Subject: Folding frame for a four-rotor crop sprayer

Hello,

We assemble crop-spraying drones for a large farm machinery manufacturer. We need a new bare airframe with four folding arms, landing gear and a liquid tank, 30,000 a year. Our contract is reviewed every year, and hours on our line and frames sent back count against us. So our own units must go on without drilling or soldering, and a broken outer arm must be exchangeable with hand tools.

The tank is rated 10 litres. The empty frame may weigh 7.5 kg; take-off mass is up to 27 kg. Each motor pulls up to 153 N, and the arms must stand 1.5 times that. Landings reach 2 g with a full tank. Rotors are 760 mm across and need 200 mm between neighbours.

One person folds the frame without tools. Folded, it goes into a case measuring 750 x 750 x 700 mm inside. An unlocked arm with its 1 kg motor must stay put when the frame is laid on its side.

We fit:
- Motors on a round 40 mm arm end, with XT90 plugs. Their mounts are 50 mm across and stand 10 to 25 mm beyond the arm.
- A 12-cell battery, 50.4 V full, 4.5 kg, up to 230 x 140 x 110 mm, with a QS8-pattern plug and 25 mm straps. We draw 84 A in a hover and 264 A for up to 10 s.
- A pump on four M4 screws, 80 x 50 mm apart, drawing up to 8 L/min through a G1/4 hose fitting. The tank's outlet must stay 150 mm above the ground.
- A flight controller and the pump's supply, both on XT30 plugs, and a forward radar.

The frame works in sun, dust and drifting pesticide, and is hosed down daily. A full tank must not leak when the frame lies on its side.

Please send us your proposal.

Regards,
Purchasing, spray systems

---

**1. Loads first**

The motor's thrust acts 730 mm from the centre, 35 mm inside the arm's tip.
- Arm at the edge of its seat (radius 157 mm): 153 N x 0.573 m = 88 N m.
- Arm at the hinge flange (radius 355 mm): 153 N x 0.375 m = 57 N m, or 86 N m at 1.5 times thrust.
- Landing at 2 g: 27 kg x 19.6 m/s² = 530 N. The liquid's centre lies 38 mm behind the legs' middle, so each rear leg takes about 165 N.
- Tank, full to the brim: 140 N of liquid, 45 N of battery and about 15 N of its own. At 2 g that is 400 N, of which each of the two rear supports takes about 143 N.

**2. Fold the arms level, not down**

Neighbouring motors stand 730 x √2 = 1,032 mm apart, which leaves 272 mm between 760 mm rotors. Rigid arms would make the frame 1,110 mm square, too big for the case. Folded down, a motor's axis would end about 164 mm above the floor, and half a rotor is 380 mm, so a hanging blade would strike the ground.

The arms therefore swing 135° sideways, all clockwise, about pivots 346 mm out and 28 mm to one side. Each then lies along a side of the body. The tube's length brings the motor's mount over a hook on the next arm's hinge, where it rests on a ledge.

**3. Carbon tube for the arms**

A 40 x 37 mm tube has a section modulus of 1,683 mm³. Full thrust gives 88,000 / 1,683 = 52 MPa at the seat, and about 53 MPa at the 8 mm ports near the hinge. Aluminium of the same size would also carry this, but adds 0.55 kg, over half of the mass margin. The inner tubes are bought cut and drilled.

**4. An arm root whose bolts stay tight when nylon creeps**

Each inner tube lies in a ribbed saddle of the body, from radius 96 to 157 mm, under a cap. Thrust lifts the cap's outer end with 153 x 634 / 61 = 1.6 kN. The two M5 bolts there hold 4.5 kN each.

In plain nylon that preload would creep away. So every bolt runs in a metal sleeve that takes it from head to nut. An aluminium seat sleeve of 8 x 5.4 mm sees 4,500 / 27.4 = 164 MPa. The sleeves' length also sets how far the cap closes on the tube, so they are faced to 39.7 ± 0.05 mm. A 2 mm aluminium deck ties the four caps together, and 17 mm spigots key it to them.

**5. A hinge that is stiff in flight and drags when loose**

A latch at the flange would work over a height of 54 mm. Play of 0.1 mm there moves the motor by 0.7 mm. Instead, a collar screws over two threaded half shells, one on each hinge fitting, and a cone inside it draws both onto the tube. It needs no tool. Backed off, it slides along the arm, where the motor's mount keeps it.

A loose collar would look much like a tight one. A yellow band on the outer tube therefore starts 1 mm beyond the tight collar's end. One loose turn moves the collar 6 mm and hides 5 mm of the band, or 2.5 mm once wear has let the collar 2.5 mm further up its cone.

When loose, the arm must hold itself. Its moment on its side is 1 kg x 9.81 x 0.384 m = 3.8 N m for the motor and 0.2 N m for the tube; the collar, slid out to the mount, adds up to 0.2 N m. Two bronze bushes, keyed in the lugs, press on the knuckle with 1,800 N from nested disc springs. At a friction of 0.25 and a mean radius of 6.1 mm they drag with 2 x 1,800 x 0.25 x 0.0061 = 5.5 N m, which is 13 N at the tip. The bushes stay dry, since oil would take that friction away.

**6. Tank under the body, battery on the tank**

Fourteen litres inside the body's outline would make it 160 mm deeper and put liquid beside the electronics. The tank hangs between the legs instead, with a bay in its top for the battery.

It is blown from HDPE, which stands most crop chemicals; the buyer's own are to be tested. No screw enters its wall, so none can leak. Nuts sit in HDPE pads, bosses and an end plate that are welded on. Grooves in the pads slide onto ledges of the leg brackets and carry the weight; one M4 bolt a pad draws it home.

The vent in the cap lets in 10 L/min and opens outward at 20 mbar. On its side, the full tank puts at most about 162 mm of liquid over the vent, or 16 mbar.

**7. Ladder legs**

The legs are 20 x 1.5 mm 6061-T6 tube, splayed 20° to a track of 598 mm. Bending at the socket is 165 N x sin 20° x 0.494 m = 28 N m, or 74 MPa. At the bracket's bolt holes it is about 80 MPa. Channels join each pair of legs, and slit nylon collars hold them, so the tubes need no bending or welding.

**8. 264 A without solder on the customer's line**

The plug is rated 120 A, and 300 A for 10 s. Two 8 AWG leads take the current to a heavy-copper board. At 264 A each gives off about 143 W/m into 29 J/K per metre, so it warms by 50 K in 10 s. That comes on top of a hover's steady 14.5 W/m, so the final temperature must be measured against the limits of the silicone insulation and the EPDM grommet. The terminals are M8 for plus and M6 for minus, so the leads can't be swapped.

Each motor has an XT90 socket (45 A, 90 A peak) for its 65 A. The arm's bore passes an XT90 plug. Pump and flight controller have fused XT30 sockets.

**9. Spray and hose water**

The canopy closes on a sponge strip, rubber rings seal the arm ports, and bungs shut the inner tubes. The nose vents are boxed in by a baffle, and 3 mm drains empty the body. The board is varnished.

**Making 30,000 a year**

- Injection moulded: body, caps, hinge fittings, collars, sockets and brackets in PA6-GF30; canopy in ASA; pads, bosses, neck, outlet stub and end plate in HDPE; filler cap, strainer, outlet nut and spigot in PP. Walls are drafted and ribbed.
- Threads of lock collar, filler cap and outlet nut: cut on the lathe into a relief, so that the moulds' cores draw straight.
- Blow moulded: tank. Its recesses open toward the nearer mould half.
- Stamped: deck and battery plate in 5052.
- Sawn and drilled: legs, skids and rungs, then anodised. Sleeves are sawn from tube.
- Rubber moulded: root seals, grommets, bungs, plugs and skid caps in EPDM.
- Sintered: thrust bushes.
- Die cut: cap gasket, outlet seal and arm bands.
- Etched, soldered and varnished: distribution board.
- Bought: carbon tubes, connectors, terminals, fuses, springs, vent, fasteners, buckle strap.

**Assembly**

1. Fit inserts, root seals, grille and board to the body.
2. Bond and screw the fixed hinges to the inner tubes; bond and rivet the moving ones to the outer tubes; stick on the bands.
3. Join each pair at the pivot, set the drag with the nut, and add collar and hook.
4. Push the arms onto their keys; fit caps, cross bolts, bungs and deck.
5. Build the leg frames and screw them on.
6. Clamp the plug to its leg, connect its leads, close the grommets, and fit the canopy.
7. Weld the tank's fittings, test it for leaks, slide it forward onto the ledges and bolt it.

For service, taking out one pivot bolt and its sleeve frees an outer arm, whose drag is then set again. Notches in the leg sockets let a spanner reach the seat nuts.

**Check against the brief**

- Tank of 10 litres: met, 14 to the brim.
- Mass of 7.5 kg: met, 6.5 kg.
- Take-off mass of 27 kg: frame, motors, battery and 10 litres make 6.5 + 4 + 4.5 + 10 = 25 kg, which leaves 2 kg for rotors, pump and electronics; the buyer has to give their mass. Filled to the brim, 29 kg misses it, so the tank needs a 10 litre mark, which isn't in the model yet.
- Rotor gap of 200 mm: met, 272 mm.
- Folded case: met, about 641 x 653 x 634 mm.
- Folding by one person without tools: no tool is needed, and an arm swings at 13 N; the torque that frees a tight collar is to be measured.
- Thrust x 1.5: 79 MPa in the tube, and about three times that at the edges of its ports, which its maker must confirm; hinge and root to be tested.
- Landing at 2 g: missed by the tank's wall, with one spot estimated near 0.2 mm; legs calculated, at 80 MPa against a yield of 240 MPa; sockets and welds to be tested.
- Loose arm on its side: 5.5 against up to 4.2 N m, to be tested. It slips if friction falls below 0.19, so the bushes are to be tested wet too, and need stiffer springs if they fail.
- Current: met by the ratings of plug, terminals and sockets; the leads' heat and the board's copper to be tested.
- Battery: met, with 132 mm of height over its plate.
- Outlet height: met, 179 mm. G1/4 port and pump screws: met. Air for 8 L/min: met by the present vent, to be tested with the roll-over valve.
- Radar: met, with six M3 nuts on the tank's nose.
- 40 mm arm ends, XT90 and XT30 plugs: met.
- No drilling or soldering; outer arm exchanged with hand tools: met, by plugs and screws, and by one pivot bolt an arm.
- No leak on its side: missed, and gaskets and welds are to be tested. The vent has only about 4 mbar in hand, which air warmed by the sun can use up: 293 K x 4 / 1,013 = 1.2 K is enough. Standing on its tail, a full tank would drip. Before release, the vent must become a roll-over valve, which shuts when the tank tips further than it does in flight, and the tank must be tested at the pressure that warm air then builds up. Warming by 20 K alone adds 1,013 x 20 / 293 = 69 mbar, so the valve has to wait for the new wall; the tilt at which it shuts is also to be worked out.
- Sun, dust, pesticide and hosing: to be tested.
- 30,000 a year: the processes suit it, but cycle times are to be worked out, first for the 120,000 collars cut on the lathe; tooling not costed.

Weak spots, all still open; the named changes must be made before release. The model doesn't have them yet: it still shows the present vent, the tank's present shape and wall, and collars without a catch:
- The tank's wall is 2.8 mm nominal, but an estimate of its stretch leaves one spot near 0.2 mm. The first tanks must be cut up and measured. The shape there must become shallower and rounder, and the parison thicker, until the wall stands a 2 g landing and the pressure of warm air behind a shut vent; this may cost some of the room above the rated 10 litres, and some of the 1 kg of mass in hand.
- The cap's grip on the tube is about 3.4 kN, and may range from 0.6 to 5.7 kN over the tolerances. Creep of the nylon lowers it with time. A cross bolt backs it up, but whether it keeps the tube free of play at the lowest grip is to be worked out; if not, the seat needs narrower tolerances.
- Nothing keeps a tight collar from working loose. The band shows it only on the ground, and after up to 3.5 / 6 = 0.6 turn. The loose collar also rubs over the band at each fold, so the manual has a worn band replaced. An arm could then fold in flight. This need is missed: each collar must get a catch that holds it tight and shows when it isn't. Its form and spring are to be worked out, since it has to grip wherever the collar comes tight, which wear shifts by up to 2.5 / 6 = 0.4 turn, and to clear the next arm's motor when folded.
- The battery plug is the only isolator, and the motors are unfused, as is usual in flight, since a worn fuse would drop a sound drone. A shorted motor lead could start a fire, so the manual has these leads checked each day for chafing at the hinges, where each fold bends them. That alone isn't enough: they need a chafe sleeve there, and the buyer must be asked whether he agrees to unfused motors.
- The fuses' 1,500 A breaking capacity must be confirmed, since a short draws about 1,250 A.
- On rough roads, sideways jolts over 5.5 / 4.2 = 1.3 g would swing the folded arms. A 3 m buckle strap, which the model lacks so far, must come in the box and go round them.

design.py (build123d, millimetres) builds the pieces and their assembly, and ends with product, the parts list, where each made piece names the folder of its shop programs. Its other words: bodies: what moves as one, the first standing still; joins: how the copies of a body hold; joints: a tree, each at 0 in the pose drawn; stops: copies that meet at the end of a range; cables: drawn only; order: each copy with the way it comes from, and how far; show: about six seconds of the product at work; carries: the load of its use; yearly: how many are made in a year; spec: the ratings, loads, sizes and flows of such a product; tools: tool points with their payload; tolerances: datums, sizes and fits that matter, by piece. Part 1 of 3:

FILE: design.py
"""Folding four-arm frame of a 10 litre crop spraying drone, as sold: without motors, pump or battery."""

import functools
import math

from build123d import *


DRAFT = 0.6  # ribs, pockets and bores
SIDE_DRAFT = 1.0  # bosses and outside walls
RIB = 2.2
CLEAR = {3: 3.4, 4: 4.5, 5: 5.5, 6: 6.6}  # ISO 273 medium
PILOT = 2.4  # for 2.9 mm tapping screws
LEAD_IN, FLANGE_NUT_H = 0.5, 7.1
UP = (Align.CENTER, Align.CENTER, Align.MIN)
DOWN = (Align.CENTER, Align.CENTER, Align.MAX)

# Body: z = 0 on the arms' axes, the nose toward -y
ARM_Z = 548
ARM_ANGLES = (45, 135, 225, 315)
NOSE, SHOULDER, WAIST = (61, 178), (148, 91), (133, -16)
CORNER_R = sum(NOSE) / math.sqrt(2)
RIM_Z, NOSE_RIM_Z, RIM_DIP = 28, 2, (-173, -140)
FLOOR_Z, CHIN_Z, CHIN_Y = -27, -41, 94
BODY_WALL, FLOOR = 4.1, 2.6
BODY_LEVELS = {RIM_Z + 6: (0, 0, 0), 0: (0.6, 0.6, 0.6), FLOOR_Z: (9, 1.1, 9), CHIN_Z: (11, 1.4, 11)}  # ends, corners and sides lean in by so much
LIP_IN, LIP_H = 3.1, 4
GASKET_W, GASKET_T, GASKET_GAP = 2.5, 2, 1.3
CHIN_RIBS, CHIN_RIB_TIP = (24, 15, 6, -3, -12), 152
CHIN_WEBS = (0, 34, -34)
SEAT_R, SEAT_RIBS, SEAT_HALF, SEAT_WALL_AT = (96, 157), (96, 119, 138, 157), 27, 23.4
SEAT_BOSS_D, SEAT_GAP, SEAT_BORE, CROSS_BOLT_R, CROSS_PAD_D = 12.5, 0.3, 40.05, 108, 15
SEAT_SLEEVE_D, CROSS_SLEEVE_D, SLEEVE_WALL, SEAT_PRESS, CROSS_PRESS, SLEEVE_PLAY = 8, 9, 1.3, 0.05, 0.09, 0.1  # metal round the bolts, tight in the cap and a dowel in the body
SEAT_SLEEVE_BAND = 0.05  # plus or minus on the length, which sets how hard the cap grips the tube
DECK_KEYS_R, DECK_KEY_D, DECK_KEY_BORE, DECK_KEY_PLAY = (CROSS_BOLT_R, SEAT_RIBS[2]), 17, 11.5, 0.15  # spigots on the caps
NUT_POCKET_D, NUT_SEAT_Z, NUT_BOSS_D, NUT_BOSS_TOP = 12.5, -17, 17, -14  # for the flange nuts of the seat screws
KEY_W, KEY_LEN, KEY_PLAY, KEY_R = 3, 4, 0.2, 18.8  # the keys that stand in the notches of the inner tube
CAP_TOP, CAP_WALL, CAP_OVER, CAP_BOSS_D = 23, 3.4, 5.5, 13
WELL_RIB_TOP, BAY_RIB_X, BAFFLE_Y, SOCKET_BOSS_TOP, SOCKET_BOSS_D = -9, 24, -158, -17.5, 10.5
HEAT_SET_D = {3: 4, 4: 5.6}  # holes for heat-set inserts
DRAINS, VENT_DRAIN, DRAIN_D = [(0, 78), (78, 0), (100, 38), (12, 120), (50, 135)], (10, -162), 3  # mirrored; in the well, the bays and behind the vents
SEAL_D, SEAL_T, SEAL_HOLE = 50, 7, 44.6
POSTS = [(side * x, y) for x, y in ((51, -154), (132, -77)) for side in (1, -1)]
REAR_POSTS = [(side * 51, 154) for side in (1, -1)]
POST_TOP = RIM_Z + GASKET_GAP
VENT_X, VENT_W, VENT_Y = (-22.5, -13.5, -4.5, 4.5, 13.5, 22.5), 4.5, (-173.3, -170)
CHEEK, CHEEK_DEPTH = [(33, -177), (56, -177), (33, -169.5)], 0.9
GRILLE_W, GRILLE_T, GRILLE_TOP, GRILLE_FOOT_Y, GRILLE_ROUND = 60, 2.2, -7, -150, 4
GRILLE_SCREWS = [(side * 20, -156) for side in (1, -1)]
GROMMET_AT, GROMMET_HOLE, LEAD_D, LEAD_GRIP, LEAD_PITCH = (108, -15), (15, 24), 6, 5.5, 9
PUMP_PORT, PUMP_HOLE = (-GROMMET_AT[0], GROMMET_AT[1]), (15, 34)  # passes an XT30 plug
PUMP_WAYS, PUMP_PITCH, THIN_GRIP = 5, 5.5, 2.8  # for 3 mm leads: the pump's plus, minus and signal, the flow meter and the radar
BUNG_D, BUNG_LEN, BUNG_T, BUNG_SLIT = 37.4, 8, 2, 1
BUNG_WAYS = {10: 4.2, 3: 4.2, -3.5: THIN_GRIP}  # by height: a motor's two 12 AWG leads and its throttle lead

# Deck and distribution board
DECK_T, DECK_TIP, DECK_HALF, DECK_KNEE, DECK_WAIST, DECK_ROUND = 2, 163, 33, 125, (100, 45), 5
WELL_R, DECK_KEY_HOLE = 62, DECK_KEY_D + DECK_KEY_PLAY
MODULE_HOLES, MODULE_HOLE_D = [(80, -22), (80, 22), (132, -15), (132, 15)], 3.2
BOARD, BOARD_T, BOARD_Z, BOARD_ROUND, BOARD_HOLE_D = (96, 76), 3.0, -13, 4, 3.2
BOARD_SCREWS = [(sx * 42, sy * 32) for sx in (1, -1) for sy in (1, -1)]
TERMINALS = {8: (12, 12), 6: (12, -12)}  # by thread: plus is M8 and minus M6, so that the leads can't be swapped
TERMINAL, TERMINAL_THREAD, TERMINAL_PINS, TERMINAL_PITCH, TERMINAL_PIN, TERMINAL_HOLE = (16, 13.5), 11, 6, 2.54, 1, 1.5
TERMINAL_SCREW_LEN, SPRING_WASHER_T = 12, 1.6
BARRIER_X, BARRIER_TOP, BARRIER_SLOT, BOARD_REST = (4, 34), 12, 4, (23, 18)  # a wall of the body that stands between the poles, and a rib under the board
RING_LUG_W, RING_LUG_T, BARREL_X, BARREL_D = {8: 15, 6: 12}, 1.5, (10, 22), 8.5  # sleeved ring lugs for 8 AWG
MOTOR_SOCKETS, XT90, XT90_PITCH, XT90_HOLE = [(sx * 17, sy * 30) for sx in (1, -1) for sy in (1, -1)], (21, 10.3, 20), 11, 6
AUX_SOCKETS, XT30, XT30_PITCH, XT30_HOLE = [(-38, 17), (-38, -17)], (10.2, 5.2, 10), 5, 1.8
FUSES, FUSE, FUSE_Z = [(-34.5, 6), (-34.5, -6)], (5.2, 20, 5), 8  # 5 x 20 cartridges to IEC 60127-2: across, long, and length of a cap
FUSE_HOLDER, FUSE_PITCH, FUSE_HOLE, FUSE_PEG_HOLE, FUSE_CATCH = (25, 9.6, 4, 11.5), 22.5, 1.3, 2.7, 0.35  # length, width, height of the base and of the clips

# Canopy: at each y, the crown's z, then x and z of valley, ridge and the foot of its flank, then the z of the edge
CANOPY_WALL, CANOPY_IN, CANOPY_DRAFT, CANOPY_EDGE_X, CANOPY_ROUND, CANOPY_CORNER = 2.0, 0.3, 0.8, 175, 2, 4
CANOPY_ROWS = [
    (-190, 38, (58, 37), (122, 41), (148, 37), 35),
    (-155, 54, (56, 50), (115, 53), (142, 45), 42),
    (-125, 65, (55, 60), (104, 62), (133, 49), 44),
    (-90, 75, (53, 70), (91, 72), (123, 52), 45),
    (-45, 83, (51, 78), (82, 80), (117, 53), 46),
    (0, 86, (50, 80), (79, 83), (115, 53), 45),
    (45, 83, (50, 78), (79, 80), (115, 50), 42),
    (90, 75, (50, 70), (80, 70), (116, 45), 38),
    (135, 63, (50, 58), (84, 56), (119, 43), 37),
    (190, 43, (50, 41), (90, 40), (124, 36), 34),
]
CANOPY_FLANK = ((0.35, 0.17), (0.68, 0.62), (1, 1), (1.35, 1.1))  # from ridge to foot: share of the way out, and of the drop
CANOPY_SPACING = (50, 81, 95, 111, 127, 139, 175)
CANOPY_BOSS_D, CANOPY_SINK_D, CANOPY_SEAT, CANOPY_HOLE_D = 9.4, 6.2, 3, 3.8  # wide holes, since canopy and body expand unlike

# Arm: x along it. The tube is 40 mm, for 40 mm motor clamps
TUBE_D, TUBE_WALL, TUBE_START, TIP_R = 40, 1.5, 90, 765
HINGE_R, PIVOT_Y, FOLD = 346, -28, 135
BAND_R, BAND_W, BAND_T, BAND_ARC = 258, 13, 0.2, 104
MARK_GAP = 1  # a second band starts so far beyond the tight collar, which hides it when loose
# Hinge: x = 0 at the pivot
SLEEVE_D, SLEEVE_X, TUBE_STOP_X, GLUE_BORE, SEAT_LEN = 47, -69, -8, 40.2, 24
SLEEVE_SCREWS_X, SLEEVE_PLUG_X, SPOT_R, PLUG_SPOT_R, PLUG_HOLE_D = (-59, -28), -43.5, 23, 22.6, 8
FLANGE_X, FLANGE_Z, FLANGE_Y, LUG_Z, LUG_X, LUG_Y, FORK_Y = (-1, 9), 27, 25.5, 17, -16, -39, -10
LUG_POCKETS = [  # floor, corners
    (20, [(-13.4, -34), (-11, -36.7), (-4.5, -36.7), (-8.3, -31.5), (-8.7, -25.5), (-13.4, -23.5)]),
    (20, [(-13.4, -21), (-7.2, -23.3), (-3.2, -19.8), (-3.2, -11), (-13.4, -17)]),
    (20, [(-1, -19.4), (6.4, -21), (6.4, -6), (1.6, -6), (-1, -10)]),
    (24, [(1.6, -4), (6.4, -4), (6.4, 4), (1.6, 4)]),
    (14, [(1.6, 6), (6.4, 6), (6.4, 23), (1.6, 23)]),
]
PIVOT_D, PIVOT_WALL, PIVOT_BORE, PIVOT_LEN, PIVOT_SINK_Z, PIVOT_SINK_D = 7, 0.9, 7.1, 43, 21.5, 13
THRUST_D, THRUST_T, THRUST_FLATS, THRUST_PLAY, THRUST_LEN = 16, 1.8, 11, 0.15, 7  # the bushes' flange and hexagon
KNUCKLE_R, KNUCKLE_BACK, KNUCKLE_POCKET = 8, 4, [(0, -21.4), (6.2, -23.4), (6.2, -15)]
KNUCKLE_Z = (THRUST_T + 0.05 - LUG_Z, LUG_Z - THRUST_T - 0.35)
DISC_SPRING, DISC_SET, DISC_NEST = (12.5, 6.2, 0.7, 1.0), 0.2, 3  # DIN 2093 A12.5: outside, bore, thickness and free height; 600 N each when pressed by so much
PIVOT_WASHER, DISC_PACK = (10, 5.3, 1), DISC_SPRING[3] - DISC_SET + (DISC_NEST - 1) * DISC_SPRING[2]
THRUST_TOP, PIVOT_NUT_Z = KNUCKLE_Z[1] + THRUST_LEN, KNUCKLE_Z[0] - THRUST_LEN
PIVOT_HEAD_Z = THRUST_TOP + PIVOT_WASHER[2] + 2 * DISC_PACK
HEEL_ANGLE, HEEL_R, STOP_RIBS_Z, STOP_RIB = -47, 13.3, (-9.5, 0, 9.5), 4.4
INSIDE_D, CUP_X, CUP_BORE, CABLE_WAY = 36.8, (5, 23.5), 31, 26  # what goes into the tubes; the way passes an XT90 plug
NUT_SLEEVE_START, NUT_SLEEVE_BORE, NUT_SLEEVE_WALL, NUT_SLEEVE_BOSS_D = -65, 25, 2, 9.4
SLEEVE_NUT, SLEEVE_FLOOR_R = (5.5, 2.4), 14.2  # ISO 4032 M3, and the floor of its blind pocket, 0.8 under the screw's end
SLEEVE_NUT_R = math.sqrt((TUBE_D / 2 - TUBE_WALL) ** 2 - (SLEEVE_NUT[0] / 2) ** 2)  # the nut bears on the tube's bore
RIVET_X, RIVET_HOLE, RIVET_HEAD_D, RIVET_SINK_D, RIVET_R, RIVET_RIM = 33.5, 4.1, 7.5, 7.8, 22.95, 0.2  # under the collar
LOCK_D, LOCK_PITCH, LOCK_DEPTH, LOCK_END = 50, 6, 1.7, 27  # trapezoidal
LOCK_FLANK, LOCK_GROOVE, LOCK_PLAY, LOCK_RELIEF = 15, 2.6, 0.2, (28, 37)
CONE, SHELL_GAP, LOCK_RESERVE = ((40, 46.6), (49, 43.6)), 0.3, 2.5  # the collar can go so much further up the cone
SHELL_X, THREAD_START, RING_X = 9.5, 12.3, (50, 70)
COLLAR_X, COLLAR_D, COLLAR_CREST, COLLAR_TIP_D, LOCK_TURNS = (FLANGE_X[1] + LOCK_RESERVE, 75), 56, 54, 48.5, 7
COLLAR_STEP = (65, 51)  # where the taper steps down to the nose, and its diameter there
HOOK_W, HOOK_T, HOOK_TIP, HOOK_TOP, HOOK_FOOT, MOUNT_D = 10, 6, 63, 16, -29, 50
HOOK_SCREWS_Z, HOOK_PILOT, HOOK_SEAT, HOOK_SINK_D = (10, -10), 6.5, 3.6, 6

# Legs: z up the leg from the skid's axis, x outward
TRACK, SKID_Z, SPLAY, LEG_Y = 598, 14, 20, 68.5
LEG_D, LEG_WALL, LEG_S, LEG_BORE = 20, 1.5, (10, 530), 20.15
SKID_D, SKID_LEN, SKID_BORE = 18, 500, 18.15
FOOT_DEPTH, FOOT_BORE, FOOT_FLUTES = 56, 17.2, 4
FOOT_PROFILE = [(11, 0), (13.5, 30), (13.5, 33), (11.5, 34), (11.5, 36), (13, 37), (14, 39), (14, 45), (13, 47), (11.5, 48), (11.5, 50), (13.3, 51.5), (13.3, 58), (12.5, 61), (10, 63)]
TEE_LEN, TEE_TOP, TEE_WALL, TEE_BOLTS, TEE_PAD, TEE_GAP = 30, 33, 2.6, (0, 24), 12.8, 0.3
RUNG_S, RAIL_S, RUNG, RUNG_WALL, RUNG_LEN, RUNG_HOLES_Y, RUNG_HOLE_D = 143, 369, 15, 1.5, 111, (-16, 16), 4.2
CLAMP_D, CLAMP_LEN, EAR_TIP, EAR_H, EAR_SCREW, SLIT = 25, 26, 22.5, 11, 18, 1.6
EARS_W, RUNG_HEAD_HOLE = RUNG - 2 * RUNG_WALL - 0.1, 6
PIP_HOLE_D, PIP_H = 3, 0.6  # each collar clicks into a hole of its leg
SPARE_HOLE_S = 330
PAD_X, PAD, PAD_T, PAD_NECK = -16, (29, 42), 2.6, 10
LEDGE_Z, LEDGE_T, LEDGE_H, LEDGE_PLAY = 8.5, 3, 2.5, 0.2  # two ledges on each bracket, which the tank's pads slide onto
SOCKET_TOP = (ARM_Z + FLOOR_Z - SKID_Z) / math.cos(math.radians(SPLAY))
SOCKET_X = TRACK / 2 - SOCKET_TOP * math.sin(math.radians(SPLAY))
SOCKET_MOUTH, SOCKET_D, SOCKET_FLANGE, SOCKET_FLANGE_T = 494, 24.6, ((-22, 13, 18.5), 43), 5
SOCKET_SCREWS = [(x, side * 17) for x in (-16.5, 5.5) for side in (1, -1)]
EYES_S, EYE_X, EYE_D, EYE_W = (499, 518), -16, 8, 11
LOCATOR_S, LOCATOR_X = 507, 16.1
HOLDER_S, HOLDER_LEN, HOLDER_W, HOLDER_X, HOOD_T, HOOD_W = 455, 56, 36, 12.5, 2.5, 26
HOLDER_BOLTS = [(sy * 14, sz * 23.5) for sy in (1, -1) for sz in (1, -1)]
PLUG, PLUG_BOOT, PLUG_CONTACT_D = (16, 34), 17, 8  # QS8 pattern: body across and high

# Tank: z = 0 at its widest line. Each facet goes through three points, and has its mirror image
TANK_Z, TANK_WALL, TANK_ROUND, RECESS_ROUND = 323, 2.8, 5, 2.5
BLEND, RIM_ROUND = (2, 1.5, 1), (4.4, 3.9, 3.4)  # each smaller than the one that it runs over
TANK_TOP, TANK_BOTTOM, BAY_Z, BAY_HALF, BAY_END = 63, -105, 45, 104, 143
FRONT_FOOT, FRONT_LEAN = (-178, -40), 12
TANK_FACETS = [
    ((0, 0, TANK_TOP), (100, 0, TANK_TOP), (0, 100, TANK_TOP)),
    ((162, -142, 0), (162, 141, 0), (146, 0, TANK_TOP)),
    ((162, -142, 0), (162, 141, 0), (85, 0, -101)),
    ((0, 0, TANK_BOTTOM), (100, 0, TANK_BOTTOM), (0, 100, TANK_BOTTOM)),
    ((134, -169, 2), (162, -142, 0), (126, -158, 55)),
    ((162, -143, 0), (56, -179, -38), (85, -96, -92)),
    ((0, -178, -40), (50, -178, -40), (0, -140, -76)),
    ((0, -140, -76), (50, -140, -76), (0, -95, -93)),
    ((0, -95, -93), (50, -95, -93), (0, 0, TANK_BOTTOM)),
    ((162, 141, 0), (135, 183, -30), (108, 181, 57)),
    ((0, 183, -30), (50, 183, -30), (0, 181, 57)),
    ((0, 183, -30), (50, 183, -30), (0, 182, -82)),
    ((0, 127, TANK_BOTTOM), (50, 127, TANK_BOTTOM), (0, 183, -82)),
    ((0, -100, TANK_TOP), (50, -100, TANK_TOP), (0, -158, 54)),
    ((0, 160, TANK_TOP), (50, 160, TANK_TOP), (0, 183, 50)),
]
SPOUT_Y, SPOUT_R, SPOUT_TOP, SPOUT_SLOPE = 257, 69, 43, ((326, 15), (217, -70))
NECK_BASE, NECK_STEP, NECK_D, NECK_TRIM, DOME_TOP = 107, (55, 58.5), 96.6, 79.5, 94  # the blown neck
NECK_TOP, NECK_BORE = 82, 78
SUMP, SUMP_Z, OUTLET_Y = (30, 126, 217), -116, 180
STUB_D, STUB_ROOT, STUB_Z, STUB_BORE, STUB_FLANGE, SUMP_HOLE_D = 38, 34.8, -131, 26, (44, 2.5), 30
STUB_PITCH, STUB_GROOVE, STUB_THREAD_Z, NUT_PLAY, NUT_RELIEF = 4, 1.7, -128.5, 0.2, (-128, -134)  # trapezoidal
NOTCH, NOTCH_Z, STRAP_GROOVE, FLUTE, RELIEF, PUMP_BAY = (58, -122), 36, (-135, -112, 53), (17, 91, -6, 9), (14, 140, -4, 4), (60, -30, -86)
STRAP_WAY = (11, 82, 102, 7)  # room for the battery's straps under the plate: half width, x, half length, depth
FLUTE_ROUND, PAD_RECESS_Z = 11, 5
PANEL_DEPTH, PANEL_HALF, PANEL_FLARE, PANEL_SLOPE, PANEL_FOOT, PANEL_LEN, PANEL_T, BROW = 10, 54, 10, 0.95, -1, 76, 2.4, 9
PANEL_SCREWS = [(side * x, v) for x, v in ((36, 6), (42, 31), (36, 56)) for side in (1, -1)]
TANK_INSERT = {3: (4.6, 6.5, 7, 5.6), 4: (7, 8.5, 11, 7.5)}  # blind brass nuts: across, long, across the flange, depth of the thread
INSERT_FLANGE_T, INSERT_SUNK = 1.2, 0.5  # the flange lies under the welded face
PANEL_H, BOSS_H = (TANK_INSERT[d][1] + INSERT_SUNK for d in (3, 4))
BOSS_D, BOSS_FOOT, PAD_WALL = {3: 11, 4: 14}, 24, 2.6  # of the mouldings that are welded on the tank and carry the nuts
PUMP_SCREWS = [(side * 40, y) for y in (-45, -95) for side in (1, -1)]  # for the builder's pump
PLATE_T, PLATE_HALF, PLATE_Y, PLATE_TONGUE, PLATE_TAB, PLATE_ROUND = 2, 99, (-114, 116), (42, -128, 134), (12, 8), 6
PLATE_SCREWS = [(sx * 42, y) for sx in (1, -1) for y in (-92, 96)]
DIMPLE_D, DIMPLE_DEPTH = 10, 2.5  # the screws' heads lie below the battery
DISH_Z, DISH_D, DISH_DRAFT = BAY_Z - DIMPLE_DEPTH - BOSS_H, 29, 20  # for the bosses under the plate
CHEVRON, CHEVRON_PITCH, CHEVRONS = ((22, -90), (58, -54), 6), 16, 10
STRAP_SLOTS, STRAP_SLOT = [(x, y) for x in (75.5, 87.5) for y in (-80, 0, 80)], (34, 3.5)
LID_D, LID_Z, LID_T, LID_LUG = 113, (62, 88.5), 3, (51, 18, 9, 5)
LOBE_D, LOBE_W, LOBE_Z, LOBE_RISE = 127, 44, 82, 3
RING_Z, RING_WINDOW, RING_EAR, RING_PLAY, RING_SLIT = (44, 60.8), (29, 51.5, 55), (61, 49, 9), 0.2, 4  # ear: y and z of its screw, diameter
CAP_GASKET_T = 5
FILLER_D, FILLER_ROOT, FILLER_PITCH, FILLER_PLAY, FILLER_THREAD_Z, FILLER_RELIEF = 106.6, 102.6, 6, 0.45, 62.5, (73, 82)
VENT_D, VENT_H, VENT_THREAD_D, VENT_PITCH, VENT_LEN, TETHER_D = 15, 6, 12, 1.5, 8, 2
VENT_RELIEF = 20  # mbar in the tank at which the breather opens outward
STRAINER_D, STRAINER_RIM, STRAINER_DEPTH, STRAINER_WALL = (75, 66), 86, 42, 1.4
NUT_D, NUT_Z, NUT_RIBS, SPIGOT_D, SPIGOT_Z = 45, (-137.5, -119), 12, 17.5, -144
PORT_D, PORT_PITCH, PORT_DRILL = 13.157, 1.337, 11.8  # G1/4, for the builder's 12 mm hose fitting
WASHER_T, WASHER_GAP, SPIGOT_FLANGE, SPIGOT_PILOT, SPIGOT_KEYS = 2, 1.6, 2.2, (2, 5.6), 4  # pilot: wall and height


def tan(degrees):
    return math.tan(math.radians(degrees))


def turned(point, degrees):
    v = Vector(*point).rotate(Axis.Z, degrees)
    return (v.X, v.Y)


def post(at, root, tip, d, lean=SIDE_DRAFT):
    """A drafted round boss or core pin along z, d across at its tip."""
    plane = Plane((*at, root), z_dir=(0, 0, tip - root))
    return Solid.make_cone(d / 2 + abs(tip - root) * tan(lean), d / 2, abs(tip - root), plane)


def rod(start, way, d, length):
    return Solid.make_cylinder(d / 2, length, Plane(start, z_dir=way))


def insert_hole(at, mouth, floor, d, length):
    """A plain seat for a threaded insert, and a drafted core beyond it."""
    way = math.copysign(1, floor - mouth)
    return [rod((*at, mouth), (0, 0, way), HEAT_SET_D[d], length + 1), post(at, mouth, floor, d + 0.25)]


def hexagon(flats, z):
    """A hexagon about z between two heights, with flats toward x."""
    return Solid.extrude(Face(Wire.make_polygon([(*turned((0, flats / math.sqrt(3)), 60 * k), z[0]) for k in range(6)])), (0, 0, z[1] - z[0]))


def brick(x, y, z):
    return Solid.make_box(abs(x[1] - x[0]), abs(y[1] - y[0]), abs(z[1] - z[0]), Plane((min(x), min(y), min(z))))


def rib(a, b, root, tip, t=RIB, back=0):
    """A drafted rib from a to b in plan, t thick at its tip, where it stops short of b by back."""
    a, b = Vector(*a), Vector(*b)
    along = (b - a).normalized()
    across, grow = Vector(-along.Y, along.X), abs(tip - root) * tan(DRAFT)

    def ring(z, p, q, half):
        return Wire.make_polygon([v + Vector(0, 0, z) for v in (p - across * half, q - across * half, q + across * half, p + across * half)])

    return Solid.make_loft([ring(root, a - along * grow, b + along * grow, t / 2 + grow), ring(tip, a, b - along * back, t / 2)], True)


def helix(narrow, wide, width, flank, pitch, first, turns, peak=0.0):
    """A thread's ridge or groove about z, a turn at a time: so wide at the radius narrow, and flaring toward the radius wide."""
    half, flare = width / 2, abs(wide - narrow) * tan(flank)
    section = Face(Wire.make_polygon([(narrow, 0, -half), *[(narrow + peak, 0, 0)] * bool(peak), (narrow, 0, half), (wide, 0, half + flare), (wide, 0, -half - flare)]))
    turn = Solid.sweep(section, Wire([Edge.make_helix(pitch, pitch, narrow)]), is_frenet=True)
    return [Pos(0, 0, first + k * pitch) * turn for k in range(turns)]


def outline(points, plane=Plane.XY):
    """A polygon sketched on the plane, facing the same way as the plane."""
    area = sum(a[0] * b[1] - a[1] * b[0] for a, b in zip(points, points[1:] + points[:1]))
    with BuildSketch(plane) as sketch:
        Polygon(*(points if area > 0 else points[::-1]), align=None)
    return sketch.sketch


# ---------------------------------------------------------------- body


def body_plan(end=0.0, corner=0.0, side=0.0, wall=0.0):
    """The body's corners in plan, with each kind of face moved in."""
    half = [(NOSE[0], -NOSE[1]), (SHOULDER[0], -SHOULDER[1]), WAIST, SHOULDER, NOSE]
    corners = [Vector(*p) for p in half + [(-x, y) for x, y in reversed(half)]]
    lines = []
    for a, b, inset in zip(corners, corners[1:] + corners[:1], (corner, side, side, corner, end) * 2):
        out = Vector(b.Y - a.Y, a.X - b.X).normalized()
        lines.append((out, out.dot(a) - inset - wall))
    return [((c * n.Y - d * m.Y) / m.cross(n).Z, (d * m.X - c * n.X) / m.cross(n).Z) for (m, c), (n, d) in zip(lines[-1:] + lines, lines)]


def body_skin(wall=0.0):
    """The lower body's outside down to its chins, or the same moved in by a wall."""
    return Solid.make_loft([Wire.make_polygon([(*p, z) for p in body_plan(*insets, wall)]) for z, insets in BODY_LEVELS.items()], True)


def over_rim(rise=0.0):
    """All that lies above the rim, which dips at the nose."""
    rim = [(-300, NOSE_RIM_Z), (RIM_DIP[0], NOSE_RIM_Z), (RIM_DIP[1], RIM_Z), (300, RIM_Z)]
    face = Face(Wire.make_polygon([(-300, y, z + rise) for y, z in rim] + [(-300, 300, 200), (-300, -300, 200)]))
    return Solid.extrude(face, (600, 0, 0))


def plan_prism(inset, z0, z1):
    return Solid.extrude(Face(Wire.make_polygon([(*p, z0) for p in body_plan(wall=inset)])), (0, 0, z1 - z0))


def arm_ports():
    return [rod((*turned((CORNER_R - 6, 0), a), 0), turned((1, 0), a), SEAL_HOLE, 200) for a in ARM_ANGLES]


QUADRANTS = [(sx, sy) for sx in (1, -1) for sy in (1, -1)]
SEAT_SCREWS = [(r, side * SEAT_HALF) for r in SEAT_R for side in (1, -1)]
SOCKET_INSERTS = [(sx * (SOCKET_X + x), sy * LEG_Y + y) for sx, sy in QUADRANTS for x, y in SOCKET_SCREWS]
INSIDE_Z = FLOOR_Z + FLOOR


def make_lower_body():
    root, web = FLOOR_Z + 1, CHIN_Y + RIB / 2
    inside, below, keys = [], [], []
    for a in ARM_ANGLES:
        inside += [rib(turned((r, -SEAT_WALL_AT), a), turned((r, SEAT_WALL_AT), a), root, -SEAT_GAP) for r in SEAT_RIBS]
        inside += [rib(turned((SEAT_R[0], t), a), turned((SEAT_R[1], t), a), root, -SEAT_GAP - 2) for t in (SEAT_WALL_AT, -SEAT_WALL_AT)]
        inside += [post(turned(p, a), root, -SEAT_GAP, SEAT_BOSS_D) for p in SEAT_SCREWS]
        inside += [rib(turned((SEAT_R[1], t), a), turned((CORNER_R, t), a), root, -SEAT_GAP - 2, 2 * RIB) & body_skin(1.5) for t in (SEAT_HALF, -SEAT_HALF)]
        inside += [post(turned(p, a), root, NUT_BOSS_TOP, NUT_BOSS_D) & body_skin(1.5) for p in SEAT_SCREWS]
        inside += [post(turned((CROSS_BOLT_R, 0), a), root, -TUBE_D / 2 + 2, CROSS_PAD_D)]
        # the tube's notch bottoms on a key, which sets its depth and its angle for the cross bolt
        keys += [rib(turned((TUBE_START + KEY_PLAY, 0), a), turned((end, 0), a), root, top, KEY_W) for end, top in ((TUBE_START + KEY_LEN, -KEY_R), (SEAT_R[0], -TUBE_D / 2 - 0.5))]
        inside += [rib(turned((SEAT_R[0], SEAT_HALF), a), turned((SEAT_R[0], -SEAT_HALF), a + 90), root, WELL_RIB_TOP)]
    inside += [post(p, root, SOCKET_BOSS_TOP, SOCKET_BOSS_D) for p in SOCKET_INSERTS]
    inside += [post(p, root, BOARD_Z, 8) for p in BOARD_SCREWS]
    inside += [rib((BARRIER_X[0], 0), (BARRIER_X[1], 0), root, BARRIER_TOP), rib((BOARD_REST[0], -BOARD_REST[1]), BOARD_REST, root, BOARD_Z)]
    # a baffle boxes the vents in, so that spray runs out again and only air goes over it
    baffle = [(-BAY_RIB_X, -NOSE[1]), (-BAY_RIB_X, BAFFLE_Y), (BAY_RIB_X, BAFFLE_Y), (BAY_RIB_X, -NOSE[1])]
    inside += [rib(a, b, root, NOSE_RIM_Z + LIP_H) & body_skin(BODY_WALL - 0.5) for a, b in zip(baffle, baffle[1:])]
    inside += [post(p, root, POST_TOP, 7.6) for p in POSTS] + [post(p, root, POST_TOP, 10) for p in REAR_POSTS]
    (x0, y0), _, _, (x1, y1) = sorted((SOCKET_X + x, LEG_Y + y) for x, y in SOCKET_SCREWS)
    ties = [((SEAT_R[0] - 7, y0), (SHOULDER[0], y0)), ((x0, y0), (x0, y1)), ((x1, y0), (x1, y1))]  # from the leg's bosses to the arm's seat and the wall
    for sx, sy in QUADRANTS:
        inside += [rib((sx * a[0], sy * a[1]), (sx * b[0], sy * b[1]), root, SOCKET_BOSS_TOP - 0.5) & body_skin(1.5) for a, b in ties]
        inside += [rib((sx * BAY_RIB_X, sy * (SEAT_R[0] + SEAT_HALF) / math.sqrt(2)), (sx * BAY_RIB_X, sy * NOSE[1]), root, WELL_RIB_TOP - 8) & body_skin(1.5)]
        x, y = turned((SEAT_R[1], SEAT_HALF), 45)
        below += [post((sx * x, sy * y), root, CHIN_Z, NUT_BOSS_D) & body_skin(1)]  # this nut's pocket runs down through the chin's wall
        for t in CHIN_RIBS:
            a, b = turned((web * math.sqrt(2) - t, t), 45), turned((CORNER_R - 2, t), 45)
            below += [rib((sx * a[0], sy * a[1]), (sx * b[0], sy * b[1]), root, CHIN_Z, back=CORNER_R - 2 - CHIN_RIB_TIP if t < CHIN_RIBS[0] else 0)]
    reach = web - CHIN_RIBS[-1] * math.sqrt(2)
    for sy in (1, -1):
        below += [rib((-reach, sy * web), (reach, sy * web), root, CHIN_Z)]
        below += [rib((x, sy * web), (x, sy * (NOSE[1] - 12.5)), root, CHIN_Z) for x in CHIN_WEBS]
    below += [post(p, root, CHIN_Z, 7) for p in GRILLE_SCREWS]
    jaw = CHIN_RIBS[0] * math.sqrt(2)
    with BuildPart() as body:
        add(body_skin())
        # the chins are skirts round the nose and the tail, between the arms
        with BuildSketch(Plane.XY.offset(CHIN_Z)):
            Polygon(*body_plan(*BODY_LEVELS[CHIN_Z], 2.2), align=None)
        extrude(amount=FLOOR_Z - CHIN_Z, taper=DRAFT, mode=Mode.SUBTRACT)
        for sx in (1, -1):
            extrude(outline([(0, jaw), (0, -jaw), (sx * 200, -200 - jaw), (sx * 200, 200 + jaw)], Plane.XY.offset(FLOOR_Z)), -20, mode=Mode.SUBTRACT)
        add(body_skin(BODY_WALL) & brick((-300, 300), (-300, 300), (INSIDE_Z, 100)), mode=Mode.SUBTRACT)
        for sx in (1, -1):
            cheek = extrude(outline([(sx * x, y) for x, y in CHEEK], Plane.XY.offset(FLOOR_Z)), -FLOOR_Z - 1, mode=Mode.PRIVATE)
            add(cheek - body_skin(CHEEK_DEPTH), mode=Mode.SUBTRACT)
        # rim, with a lip that locates the canopy
        add(over_rim(LIP_H), mode=Mode.SUBTRACT)
        add(over_rim() - plan_prism(LIP_IN, 0, 100), mode=Mode.SUBTRACT)
        add(inside + below)
        # saddles and ports of the arms
        add([rod((*turned((TUBE_START - 5, 0), a), 0), turned((1, 0), a), SEAT_BORE, CORNER_R - TUBE_START) for a in ARM_ANGLES], mode=Mode.SUBTRACT)
        add(arm_ports(), mode=Mode.SUBTRACT)
        add(keys)
        # holes for inserts and bolts
        seat_hole = SEAT_SLEEVE_D + SLEEVE_PLAY
        holes = [post(turned(p, a), NUT_SEAT_Z, -SEAT_GAP - LEAD_IN, seat_hole, DRAFT) for a in ARM_ANGLES for p in SEAT_SCREWS]
        holes += [Solid.make_cone(seat_hole / 2, seat_hole / 2 + LEAD_IN, LEAD_IN, Plane((*turned(p, a), -SEAT_GAP - LEAD_IN))) for a in ARM_ANGLES for p in SEAT_SCREWS]
        holes += [post(turned(p, a), CHIN_Z, NUT_SEAT_Z, NUT_POCKET_D) for a in ARM_ANGLES for p in SEAT_SCREWS]
        holes += [post(turned((CROSS_BOLT_R, 0), a), FLOOR_Z, -TUBE_D / 2 + 2, CROSS_SLEEVE_D + SLEEVE_PLAY, DRAFT) for a in ARM_ANGLES]
        holes += [rod((*p, FLOOR_Z), (0, 0, 1), HEAT_SET_D[4], 7) for p in SOCKET_INSERTS]
        holes += [hole for p in BOARD_SCREWS for hole in insert_hole(p, BOARD_Z, INSIDE_Z, 3, 5)]
        drains = {(sx * x, sy * y) for x, y in DRAINS for sx, sy in QUADRANTS} | {(side * VENT_DRAIN[0], VENT_DRAIN[1]) for side in (1, -1)}
        holes += [rod((*p, FLOOR_Z), (0, 0, 1), DRAIN_D, FLOOR) for p in sorted(drains)]
        holes += [hole for p in POSTS for hole in insert_hole(p, POST_TOP, POST_TOP - 20, 3, 5)] + [post(p, FLOOR_Z, POST_TOP - 22, 4) for p in POSTS]
        holes += [post(p, FLOOR_Z, POST_TOP - 3, 6.4) for p in REAR_POSTS] + [rod((*p, POST_TOP), (0, 0, -1), CANOPY_HOLE_D, 4) for p in REAR_POSTS]
        holes += [rod((*p, CHIN_Z), (0, 0, 1), PILOT, 13) for p in GRILLE_SCREWS]
        holes += [brick((x - VENT_W / 2, x + VENT_W / 2), VENT_Y, (FLOOR_Z, 0)) for x in VENT_X[1:-1]]
        add(holes, mode=Mode.SUBTRACT)
        with BuildSketch(Plane.XY.offset(FLOOR_Z)):
            for at, (width, length) in ((GROMMET_AT, GROMMET_HOLE), (PUMP_PORT, PUMP_HOLE)):
                with Locations(at):
                    SlotOverall(length, width, rotation=90)
        extrude(amount=FLOOR, mode=Mode.SUBTRACT)
    return body.part


@functools.cache
def canopy_skin(wall=0.0):
    """The canopy as one solid that runs on below its rim, or the same moved in by a wall."""
    with BuildPart() as skirt:
        extrude(outline(body_plan(wall=CANOPY_IN + wall), Plane.XY.offset(-5)), 100)
        draft(skirt.faces().filter_by(Axis.Z, reverse=True), Plane.XY.offset(POST_TOP), CANOPY_DRAFT)
        fillet(skirt.edges().filter_by(Plane.XY, reverse=True), CANOPY_CORNER - wall)
    with BuildPart() as skin:
        for y, crown, valley, ridge, foot, edge in CANOPY_ROWS:
            flank = [(ridge[0] + out * (foot[0] - ridge[0]), ridge[1] + drop * (foot[1] - ridge[1])) for out, drop in CANOPY_FLANK]
            half = [(x, z - 1.1 * wall) for x, z in (valley, ridge, *flank, (CANOPY_EDGE_X, edge))]
            points = [(-x, z) for x, z in reversed(half)] + [(0, crown - 1.1 * wall)] + half
            with BuildSketch(Plane.XZ.offset(-y)):
                with BuildLine():
                    add(Edge.make_spline(points, parameters=[-s for s in reversed(CANOPY_SPACING)] + [0] + list(CANOPY_SPACING)))
                    Polyline(points[-1], (CANOPY_EDGE_X, -10), (-CANOPY_EDGE_X, -10), points[0])
                make_face()
        loft()
        add(skirt.part, mode=Mode.INTERSECT)
    return skin.part


def make_canopy():
    with BuildPart() as canopy:
        add(canopy_skin())
        roof = max(canopy.faces(), key=lambda f: f.area * (f.geom_type != GeomType.PLANE))
        fillet(roof.edges(), CANOPY_ROUND)
        add(canopy_skin(CANOPY_WALL), mode=Mode.SUBTRACT)
        add(over_rim(GASKET_GAP), mode=Mode.INTERSECT)
        bosses = [post(p, 70, POST_TOP, CANOPY_BOSS_D) for p in POSTS] + [post(p, 70, POST_TOP, 7.4) for p in REAR_POSTS]
        add([boss & canopy_skin(CANOPY_WALL / 2) for boss in bosses])
        add([post(p, 70, POST_TOP + CANOPY_SEAT, CANOPY_SINK_D) for p in POSTS], mode=Mode.SUBTRACT)
        add([rod((*p, POST_TOP), (0, 0, 1), CANOPY_HOLE_D, CANOPY_SEAT) for p in POSTS], mode=Mode.SUBTRACT)
        add([hole for p in REAR_POSTS for hole in insert_hole(p, POST_TOP, POST_TOP + 20.5, 3, 5)], mode=Mode.SUBTRACT)
    return canopy.part


def make_canopy_gasket():
    """Sponge strip off the roll, stuck round the rim"""
    with BuildPart() as gasket:
        add(plan_prism(LIP_IN - 0.1 - GASKET_W, 0, 100))
        add(plan_prism(LIP_IN - 0.1, 0, 100), mode=Mode.SUBTRACT)
        add(over_rim(), mode=Mode.INTERSECT)
        add(over_rim(GASKET_T), mode=Mode.SUBTRACT)
    return gasket.part


def nose_y(z):
    """Where the nose's outside is at that height."""
    levels = [(level, insets[0]) for level, insets in BODY_LEVELS.items()]
    (z1, in1), (z0, in0) = next(pair for pair in zip(levels, levels[1:]) if z >= pair[1][0])
    return -NOSE[1] + in0 + (in1 - in0) * (z - z0) / (z1 - z0)


def make_nose_grille():
    back = [(nose_y(z) - 0.1, z) for z in (GRILLE_TOP, FLOOR_Z, CHIN_Z)]
    front = [(y - GRILLE_T, z) for y, z in back[:2]] + [(back[2][0] - GRILLE_T, CHIN_Z - GRILLE_T)]
    with BuildPart() as grille:
        foot = [(GRILLE_FOOT_Y, CHIN_Z), (GRILLE_FOOT_Y, CHIN_Z - GRILLE_T)]
        extrude(outline(back + foot + front[::-1], Plane.YZ), GRILLE_W / 2, both=True)
        fillet(grille.edges().filter_by(Axis.Y).group_by(Axis.Z)[-1], GRILLE_ROUND)
        with BuildSketch(Plane.XZ.offset(NOSE[1] + 5)):
            with Locations(*[(x, (GRILLE_TOP + CHIN_Z) / 2) for x in VENT_X]):
                RectangleRounded(VENT_W, GRILLE_TOP - CHIN_Z - 7, 1)
        extrude(amount=-20, mode=Mode.SUBTRACT)
        add([rod((*p, CHIN_Z), (0, 0, -1), CLEAR[3], 4) for p in GRILLE_SCREWS], mode=Mode.SUBTRACT)
    return grille.part


CAP_SEATS = [(p, SEAT_SLEEVE_D - SEAT_PRESS) for p in SEAT_SCREWS] + [((CROSS_BOLT_R, 0), CROSS_SLEEVE_D - CROSS_PRESS)]


def make_arm_cap(reamed=True):
    """Clamps the tube in its saddle: the screws draw it down by SEAT_GAP, until its sleeves stand on their nuts. Two spigots key the deck"""
    ends = (SEAT_R[0] - CAP_OVER, SEAT_R[1] + CAP_OVER)
    with BuildPart() as cap:
        add(rod((ends[0], 0, 0), (1, 0, 0), SEAT_BORE + 2 * CAP_WALL, ends[1] - ends[0]))
        with BuildSketch():
            with Locations((sum(ends) / 2, 0)):
                Rectangle(ends[1] - ends[0], 2 * SEAT_HALF)
        extrude(amount=CAP_WALL)
        add(rib((ends[0] + 0.5, 0), (ends[1] - 0.5, 0), 0, CAP_TOP, 4 * SEAT_HALF), mode=Mode.INTERSECT)
        add([rib((r, -SEAT_HALF + 1), (r, SEAT_HALF - 1), 0, CAP_TOP) for r in SEAT_RIBS])
        add([post(p, 0, CAP_TOP, CAP_BOSS_D) for p in SEAT_SCREWS])
        add([post((r, 0), 15, CAP_TOP, DECK_KEY_D + 0.2) for r in DECK_KEYS_R])
        add(rod((0, 0, 0), (1, 0, 0), SEAT_BORE, CORNER_R), mode=Mode.SUBTRACT)
        with BuildSketch(Plane.XY.offset(CAP_TOP)):
            with Locations(*[(r, 0) for r in DECK_KEYS_R]):
                Circle(DECK_KEY_D / 2)
                Circle(DECK_KEY_BORE / 2, mode=Mode.SUBTRACT)
        extrude(amount=DECK_T + LEAD_IN)
        chamfer(cap.edges().group_by(Axis.Z)[-1].group_by(SortBy.RADIUS)[-1], LEAD_IN)
        add([rod((*p, 0), (0, 0, 1), d, CAP_TOP) if reamed else post(p, CAP_TOP, 0, d - 1, DRAFT) for p, d in CAP_SEATS], mode=Mode.SUBTRACT)
    return cap.part


SEAT_SLEEVE_LEN, CROSS_SLEEVE_LEN = (CAP_TOP - nut - SEAT_GAP for nut in (NUT_SEAT_Z, FLOOR_Z))


def make_seat_sleeve():
    """Takes a seat screw's 4.5 kN from the deck to the nut, past the nylon, and dowels the cap to the body"""
    return make_tube(SEAT_SLEEVE_D, SLEEVE_WALL, SEAT_SLEEVE_LEN)


def make_cross_sleeve():
    """Pins the tube in its seat, and takes the cross bolt's pull from head to nut"""
    return make_tube(CROSS_SLEEVE_D, SLEEVE_WALL, CROSS_SLEEVE_LEN)


DECK_QUARTER = [(DECK_WAIST[0], -DECK_WAIST[1]), (DECK_KNEE, -DECK_HALF), (DECK_TIP, -DECK_HALF), (DECK_TIP, DECK_HALF), (DECK_KNEE, DECK_HALF), DECK_WAIST]


def make_deck():
    """The top chord of the arms' roots."""
    with BuildPart() as deck:
        with BuildSketch() as plan:
            Polygon(*[turned(p, 90 * k) for k in range(4) for p in DECK_QUARTER], align=None)
            fillet(plan.vertices(), DECK_ROUND)
            Circle(WELL_R, mode=Mode.SUBTRACT)
            for points, d in ((SEAT_SCREWS, CLEAR[5]), (MODULE_HOLES, MODULE_HOLE_D), ([(r, 0) for r in DECK_KEYS_R], DECK_KEY_HOLE)):
                with PolarLocations(0, 4), Locations(*points):
                    Circle(d / 2, mode=Mode.SUBTRACT)
        extrude(amount=DECK_T)
    return deck.part


def make_root_seal():
    """A grommet in the corner face: z = 0 at that face."""
    bore, waist, inner, outer = TUBE_D / 2 - 0.2, SEAL_HOLE / 2 + 0.2, -BODY_WALL, -0.25
    with BuildPart() as seal:
        lip = [(bore, inner - 1.5), (waist, inner - 1.5), (waist + 1, inner - 0.4), (waist + 1, inner), (waist, inner)]
        flange = [(waist, outer), (SEAL_D / 2, outer), (SEAL_D / 2, SEAL_T - 1), (SEAL_D / 2 - 1, SEAL_T), (bore + 0.6, SEAL_T), (bore, SEAL_T - 1)]
        revolve(outline(lip + flange, Plane.XZ), Axis.Z)
    return seal.part


def make_grommet_half(port, grip, ways, pitch):
    """Two of these close round a row of leads, once their ends have passed the port"""
    with BuildPart() as grommet:
        for z0, z1, more in ((-1.5, 0, 3), (0, FLOOR, 0), (FLOOR, FLOOR + 2, 4)):
            with BuildSketch(Plane.XY.offset(z0)):
                SlotOverall(port[1] + more, port[0] + more, rotation=90)
            extrude(amount=z1 - z0)
        with GridLocations(0, pitch, 1, ways):
            Hole(grip / 2)
        split(bisect_by=Plane.YZ)
    return grommet.part


def make_lead_grommet():
    return make_grommet_half(GROMMET_HOLE, LEAD_GRIP, 2, LEAD_PITCH)


def make_pump_grommet():
    return make_grommet_half(PUMP_HOLE, THIN_GRIP, PUMP_WAYS, PUMP_PITCH)


def make_tube_bung():
    """Shuts the inner tube against spray, and grips the motor's three leads clear of its edge. They are laid in by the slit, which the bore squeezes shut"""
    r, low = BUNG_D / 2, min(BUNG_WAYS)
    with BuildPart() as bung:
        revolve(outline([(-BUNG_T, 0), (-BUNG_T, TUBE_D / 2), (0, TUBE_D / 2), (0, r), (BUNG_LEN - 1, r), (BUNG_LEN, r - 1), (BUNG_LEN, r - BUNG_T), (0, r - BUNG_T - 0.5), (0, 0)]), Axis.X)
        add([rod((-BUNG_T, 0, z), (1, 0, 0), grip, BUNG_T) for z, grip in BUNG_WAYS.items()], mode=Mode.SUBTRACT)
        add(brick((-BUNG_T, BUNG_LEN), (-BUNG_SLIT / 2, BUNG_SLIT / 2), (low, TUBE_D)), mode=Mode.SUBTRACT)
    return bung.part


def make_distribution_board():
    with BuildPart() as board:
        with BuildSketch():
            RectangleRounded(*BOARD, BOARD_ROUND)
            SlotCenterPoint((sum(BARRIER_X) / 2, 0), (BARRIER_X[0], 0), BARRIER_SLOT, mode=Mode.SUBTRACT)
            with Locations(*BOARD_SCREWS):
                Circle(BOARD_HOLE_D / 2, mode=Mode.SUBTRACT)
            with Locations(*TERMINALS.values()), GridLocations(TERMINAL_PITCH, TERMINAL_PITCH, TERMINAL_PINS, TERMINAL_PINS):
                Circle(TERMINAL_HOLE / 2, mode=Mode.SUBTRACT)
            for points, pitch, d in ((MOTOR_SOCKETS, XT90_PITCH, XT90_HOLE), (AUX_SOCKETS, XT30_PITCH, XT30_HOLE), (FUSES, FUSE_PITCH, FUSE_HOLE)):
                with Locations(*points), GridLocations(pitch, 0, 2, 1):
                    Circle(d / 2, mode=Mode.SUBTRACT)
            with Locations(*FUSES):
                Circle(FUSE_PEG_HOLE / 2, mode=Mode.SUBTRACT)
        extrude(amount=BOARD_T)
    return board.part


def make_socket(length, width, height, pitch, pin):
    """An Amass XT socket, keyed by two bevelled edges, on its solder pins."""
    with BuildPart() as socket:
        with BuildSketch() as plan:
            Rectangle(length, width)
            chamfer(plan.vertices().group_by(Axis.X)[0], width / 3)
        extrude(amount=height)
        with GridLocations(pitch, 0, 2, 1):
            Cylinder(pin / 2 - 0.1, BOARD_T + 1.5, align=DOWN)
        with Locations((0, 0, height)), GridLocations(pitch, 0, 2, 1):
            Hole(pitch / 4, height / 2)
    return socket.part

def make_fuse_holder():
    """An open holder with two spring clips, on its solder pins"""
    (length, width, base, high), (d, long, cap) = FUSE_HOLDER, FUSE
    with BuildPart() as holder:
        Box(length, width, base, align=UP)
        with GridLocations(long - cap, 0, 2, 1):
            Box(cap - 1, d + 1.6, high, align=UP)
        add([rod((-length / 2, 0, FUSE_Z), (1, 0, 0), d, length), brick((-length, length), (FUSE_CATCH - d / 2, d / 2 - FUSE_CATCH), (FUSE_Z, high))], mode=Mode.SUBTRACT)
        with GridLocations(FUSE_PITCH, 0, 2, 1):
            Cylinder(FUSE_HOLE / 2 - 0.1, BOARD_T + 1, align=DOWN)
    return holder.part


def make_fuse():
    d, long, cap = FUSE
    with BuildPart() as fuse:
        half = [(long / 2 - cap, d - 0.4), (long / 2 - cap, d), (long / 2, d)]
        add(along_x([(-x, across) for x, across in reversed(half)] + half))
    return fuse.part


def make_terminal(d):
    side, high = TERMINAL
    with BuildPart() as terminal:
        Box(side, side, high, align=UP)
        with GridLocations(TERMINAL_PITCH, TERMINAL_PITCH, TERMINAL_PINS, TERMINAL_PINS):
            Box(TERMINAL_PIN, TERMINAL_PIN, BOARD_T + 1.5, align=DOWN)
        with Locations((0, 0, high)):
            Hole(d / 2, TERMINAL_THREAD)
    return terminal.part


def make_ring_lug(d):
    start, end = BARREL_X
    with BuildPart() as lug:
        with BuildSketch():
            Circle(RING_LUG_W[d] / 2)
            Rectangle(start + 1, BARREL_D, align=(Align.MIN, Align.CENTER))
            Circle(d / 2 + 0.2, mode=Mode.SUBTRACT)
        extrude(amount=RING_LUG_T)
        add(rod((start, 0, BARREL_D / 2 + 0.2), (1, 0, 0), BARREL_D, end - start))
    return lug.part


def make_terminal_screw(d):
    """With its captive spring washer, pressed flat"""
    with BuildPart() as screw:
        add(Pos(0, 0, SPRING_WASHER_T) * make_screw(d, TERMINAL_SCREW_LEN, "button"))
        Cylinder(RING_LUG_W[d] / 2, SPRING_WASHER_T, align=UP)
    return screw.part


# ---------------------------------------------------------------- arms

TUBE_END_X = TUBE_STOP_X - NUT_SLEEVE_WALL
INNER_LEN = HINGE_R + TUBE_END_X - TUBE_START
OUTER_LEN = TIP_R - HINGE_R - SHELL_X
RADIAL = [(0, 0, 1), (0, -1, 0), (0, 0, -1), (0, 1, 0)]
RIVET_WAYS = [Vector(0, -1, 0).rotate(Axis.X, a) for a in (45, -45)]


def make_tube(d, wall, length):
    with BuildPart() as tube:
        with BuildSketch(Plane.YZ):
            Circle(d / 2)
            Circle(d / 2 - wall, mode=Mode.SUBTRACT)
        extrude(amount=length)
    return tube.part


def radial_holes(spots, d):
    """Place on a diameter d, way in and size, from place along x, ways out and size."""
    return [(Vector(x, 0, 0) + Vector(way) * d / 2, -Vector(way), size) for x, ways, size in spots for way in ways]


def inner_tube_holes():
    hinge = HINGE_R - TUBE_START
    screws = [(hinge + x, RADIAL, CLEAR[3]) for x in SLEEVE_SCREWS_X]
    return radial_holes(screws + [(hinge + SLEEVE_PLUG_X, RADIAL[::2], PLUG_HOLE_D), (CROSS_BOLT_R - TUBE_START, RADIAL[::2], CROSS_SLEEVE_D + SLEEVE_PLAY)], TUBE_D)


def key_slot(x, z):
    return brick(x, (-(KEY_W + KEY_PLAY) / 2, (KEY_W + KEY_PLAY) / 2), z)


def make_inner_tube():
    """Roll-wrapped on a ground mandrel, so that its bore is true."""
    with BuildPart() as tube:
        add(make_tube(TUBE_D, TUBE_WALL, INNER_LEN))
        add([rod(at, way, d, 5) for at, way, d in inner_tube_holes()], mode=Mode.SUBTRACT)
        add([key_slot((end - KEY_LEN, end + KEY_LEN), (-TUBE_D, TUBE_D)) for end in (0, INNER_LEN)], mode=Mode.SUBTRACT)
    return tube.part


def nut_sleeve_bore(wall=0.0):
    wide = NUT_SLEEVE_BORE + 2 * (TUBE_STOP_X - NUT_SLEEVE_START) * tan(DRAFT)
    return along_x([(NUT_SLEEVE_START, NUT_SLEEVE_BORE + 2 * wall), (TUBE_STOP_X - 1, wide + 2 * wall), (TUBE_STOP_X, wide + 2)])


def nut_pocket():
    """Blind, about z: a snug hexagon for the nut, and room under it for the screw's end."""
    flats, high = SLEEVE_NUT
    return [Rot(0, 0, 90) * hexagon(flats - 0.04, (SLEEVE_NUT_R - high - 0.2, TUBE_D)), post((0, 0), SLEEVE_NUT_R, SLEEVE_FLOOR_R, CLEAR[3], 3)]


def make_nut_sleeve():
    """Holds the nuts of the hinge's eight screws inside the tube, and lines the leads' way past them. Its flange lies on the tube's end and guards the leads from it, and its lug stands in the upper notch"""
    front = SLEEVE_SCREWS_X[0] - NUT_SLEEVE_BOSS_D / 2
    with BuildPart() as sleeve:
        add([Rot(90 * k, 0, 0) * post((x, 0), NUT_SLEEVE_BORE / 2, TUBE_D / 2, NUT_SLEEVE_BOSS_D) for x in SLEEVE_SCREWS_X for k in range(4)])
        add(along_x([(front - 1, INSIDE_D - 3), (front + 1, INSIDE_D), (TUBE_END_X, INSIDE_D)]), mode=Mode.INTERSECT)
        flange = [(TUBE_END_X - 0.3, TUBE_D - 9), (TUBE_END_X, TUBE_D - 2 * TUBE_WALL), (TUBE_END_X + 0.15, TUBE_D - 0.2), (TUBE_STOP_X, TUBE_D - 0.2)]
        add([nut_sleeve_bore(NUT_SLEEVE_WALL), along_x(flange)])
        add(rib((TUBE_END_X - KEY_LEN + KEY_PLAY, 0), (TUBE_END_X + 1, 0), NUT_SLEEVE_BORE / 2, TUBE_D / 2 - KEY_PLAY, KEY_W))
        add([nut_sleeve_bore(), key_slot((TUBE_END_X - 1, TUBE_STOP_X), (-TUBE_D, KEY_PLAY - KEY_R))], mode=Mode.SUBTRACT)
        add([Pos(x, 0, 0) * Rot(90 * k, 0, 0) * room for x in SLEEVE_SCREWS_X for k in range(4) for room in nut_pocket()], mode=Mode.SUBTRACT)
        add([rod((SLEEVE_PLUG_X, 0, 0), way, PLUG_HOLE_D, TUBE_D) for way in RADIAL[::2]], mode=Mode.SUBTRACT)
    return sleeve.part


def make_outer_tube():
    """Bonded into the moving hinge, then drilled through that one's holes and riveted"""
    with BuildPart() as tube:
        add(make_tube(TUBE_D, TUBE_WALL, OUTER_LEN))
        add([rod((RIVET_X - SHELL_X, 0, 0), way, RIVET_HOLE, TUBE_D) for way in RIVET_WAYS], mode=Mode.SUBTRACT)
    return tube.part


def make_arm_band():
    with BuildPart() as band:
        with BuildSketch(Plane.XY.rotated((90 - BAND_ARC / 2, 0, 0))):
            with Locations((0, TUBE_D / 2 + BAND_T / 2)):
                Rectangle(BAND_W, BAND_T)
        revolve(axis=Axis.X, revolution_arc=BAND_ARC)
    return band.part


def along_x(profile):
    """A solid of revolution about x, from (x, diameter) pairs."""
    points = [(profile[0][0], 0)] + [(x, d / 2) for x, d in profile] + [(profile[-1][0], 0)]
    return Solid.revolve(Face(Wire.make_polygon(points)), 360, Axis.X)


def thread_grooves(root, mouth, first):
    """The lock's groove about x: LOCK_GROOVE wide at the radius root, and open toward the radius mouth."""
    return [Rot(0, 90, 0) * Rot(0, 0, 90) * turn for turn in helix(root, mouth, LOCK_GROOVE, LOCK_FLANK, LOCK_PITCH, first, 5)]


def lock_shell(start, thread_start):
    """The outside that both hinge halves share: the thread, then the cone."""
    root = LOCK_D - 2 * LOCK_DEPTH
    relief = [(start, root - 0.6), (thread_start, root - 0.6)] if thread_start > start else []
    with BuildPart() as shell:
        add(along_x([*relief, (thread_start, LOCK_D), (LOCK_END - 1.5, LOCK_D), (LOCK_END, root + 0.4), (LOCK_END, root), *CONE, (RING_X[1] - 0.5, CONE[1][1]), (RING_X[1], CONE[1][1] - 1)]))
        for groove in thread_grooves(root / 2 + 0.05, LOCK_D / 2 + 0.3, LOCK_PITCH / 2):
            add(groove, mode=Mode.SUBTRACT)
    return shell.part


def sleeve_bore():
    seat = TUBE_STOP_X - SEAT_LEN
    mouth = GLUE_BORE + 2 * (seat - SLEEVE_X) * tan(DRAFT)
    return along_x([(SLEEVE_X, mouth + 1), (SLEEVE_X + 0.5, mouth), (seat, GLUE_BORE), (TUBE_STOP_X, GLUE_BORE), (TUBE_STOP_X, TUBE_D - 2 * TUBE_WALL), (TUBE_STOP_X + 3, TUBE_D - 2 * TUBE_WALL)])


def cradle_bore():
    seat, end = FLANGE_X[1] + SEAT_LEN, CONE[1][0]
    return along_x([(TUBE_STOP_X + 3, SEAT_BORE - 0.4), (FLANGE_X[1], SEAT_BORE), (seat, SEAT_BORE), (end, SEAT_BORE + 2 * (end - seat) * tan(DRAFT))])


def folded(point):
    """Where a point of the moving half, given from the pivot, lies with the arm folded."""
    x, y = turned(point, -FOLD)
    return (x, y + PIVOT_Y)
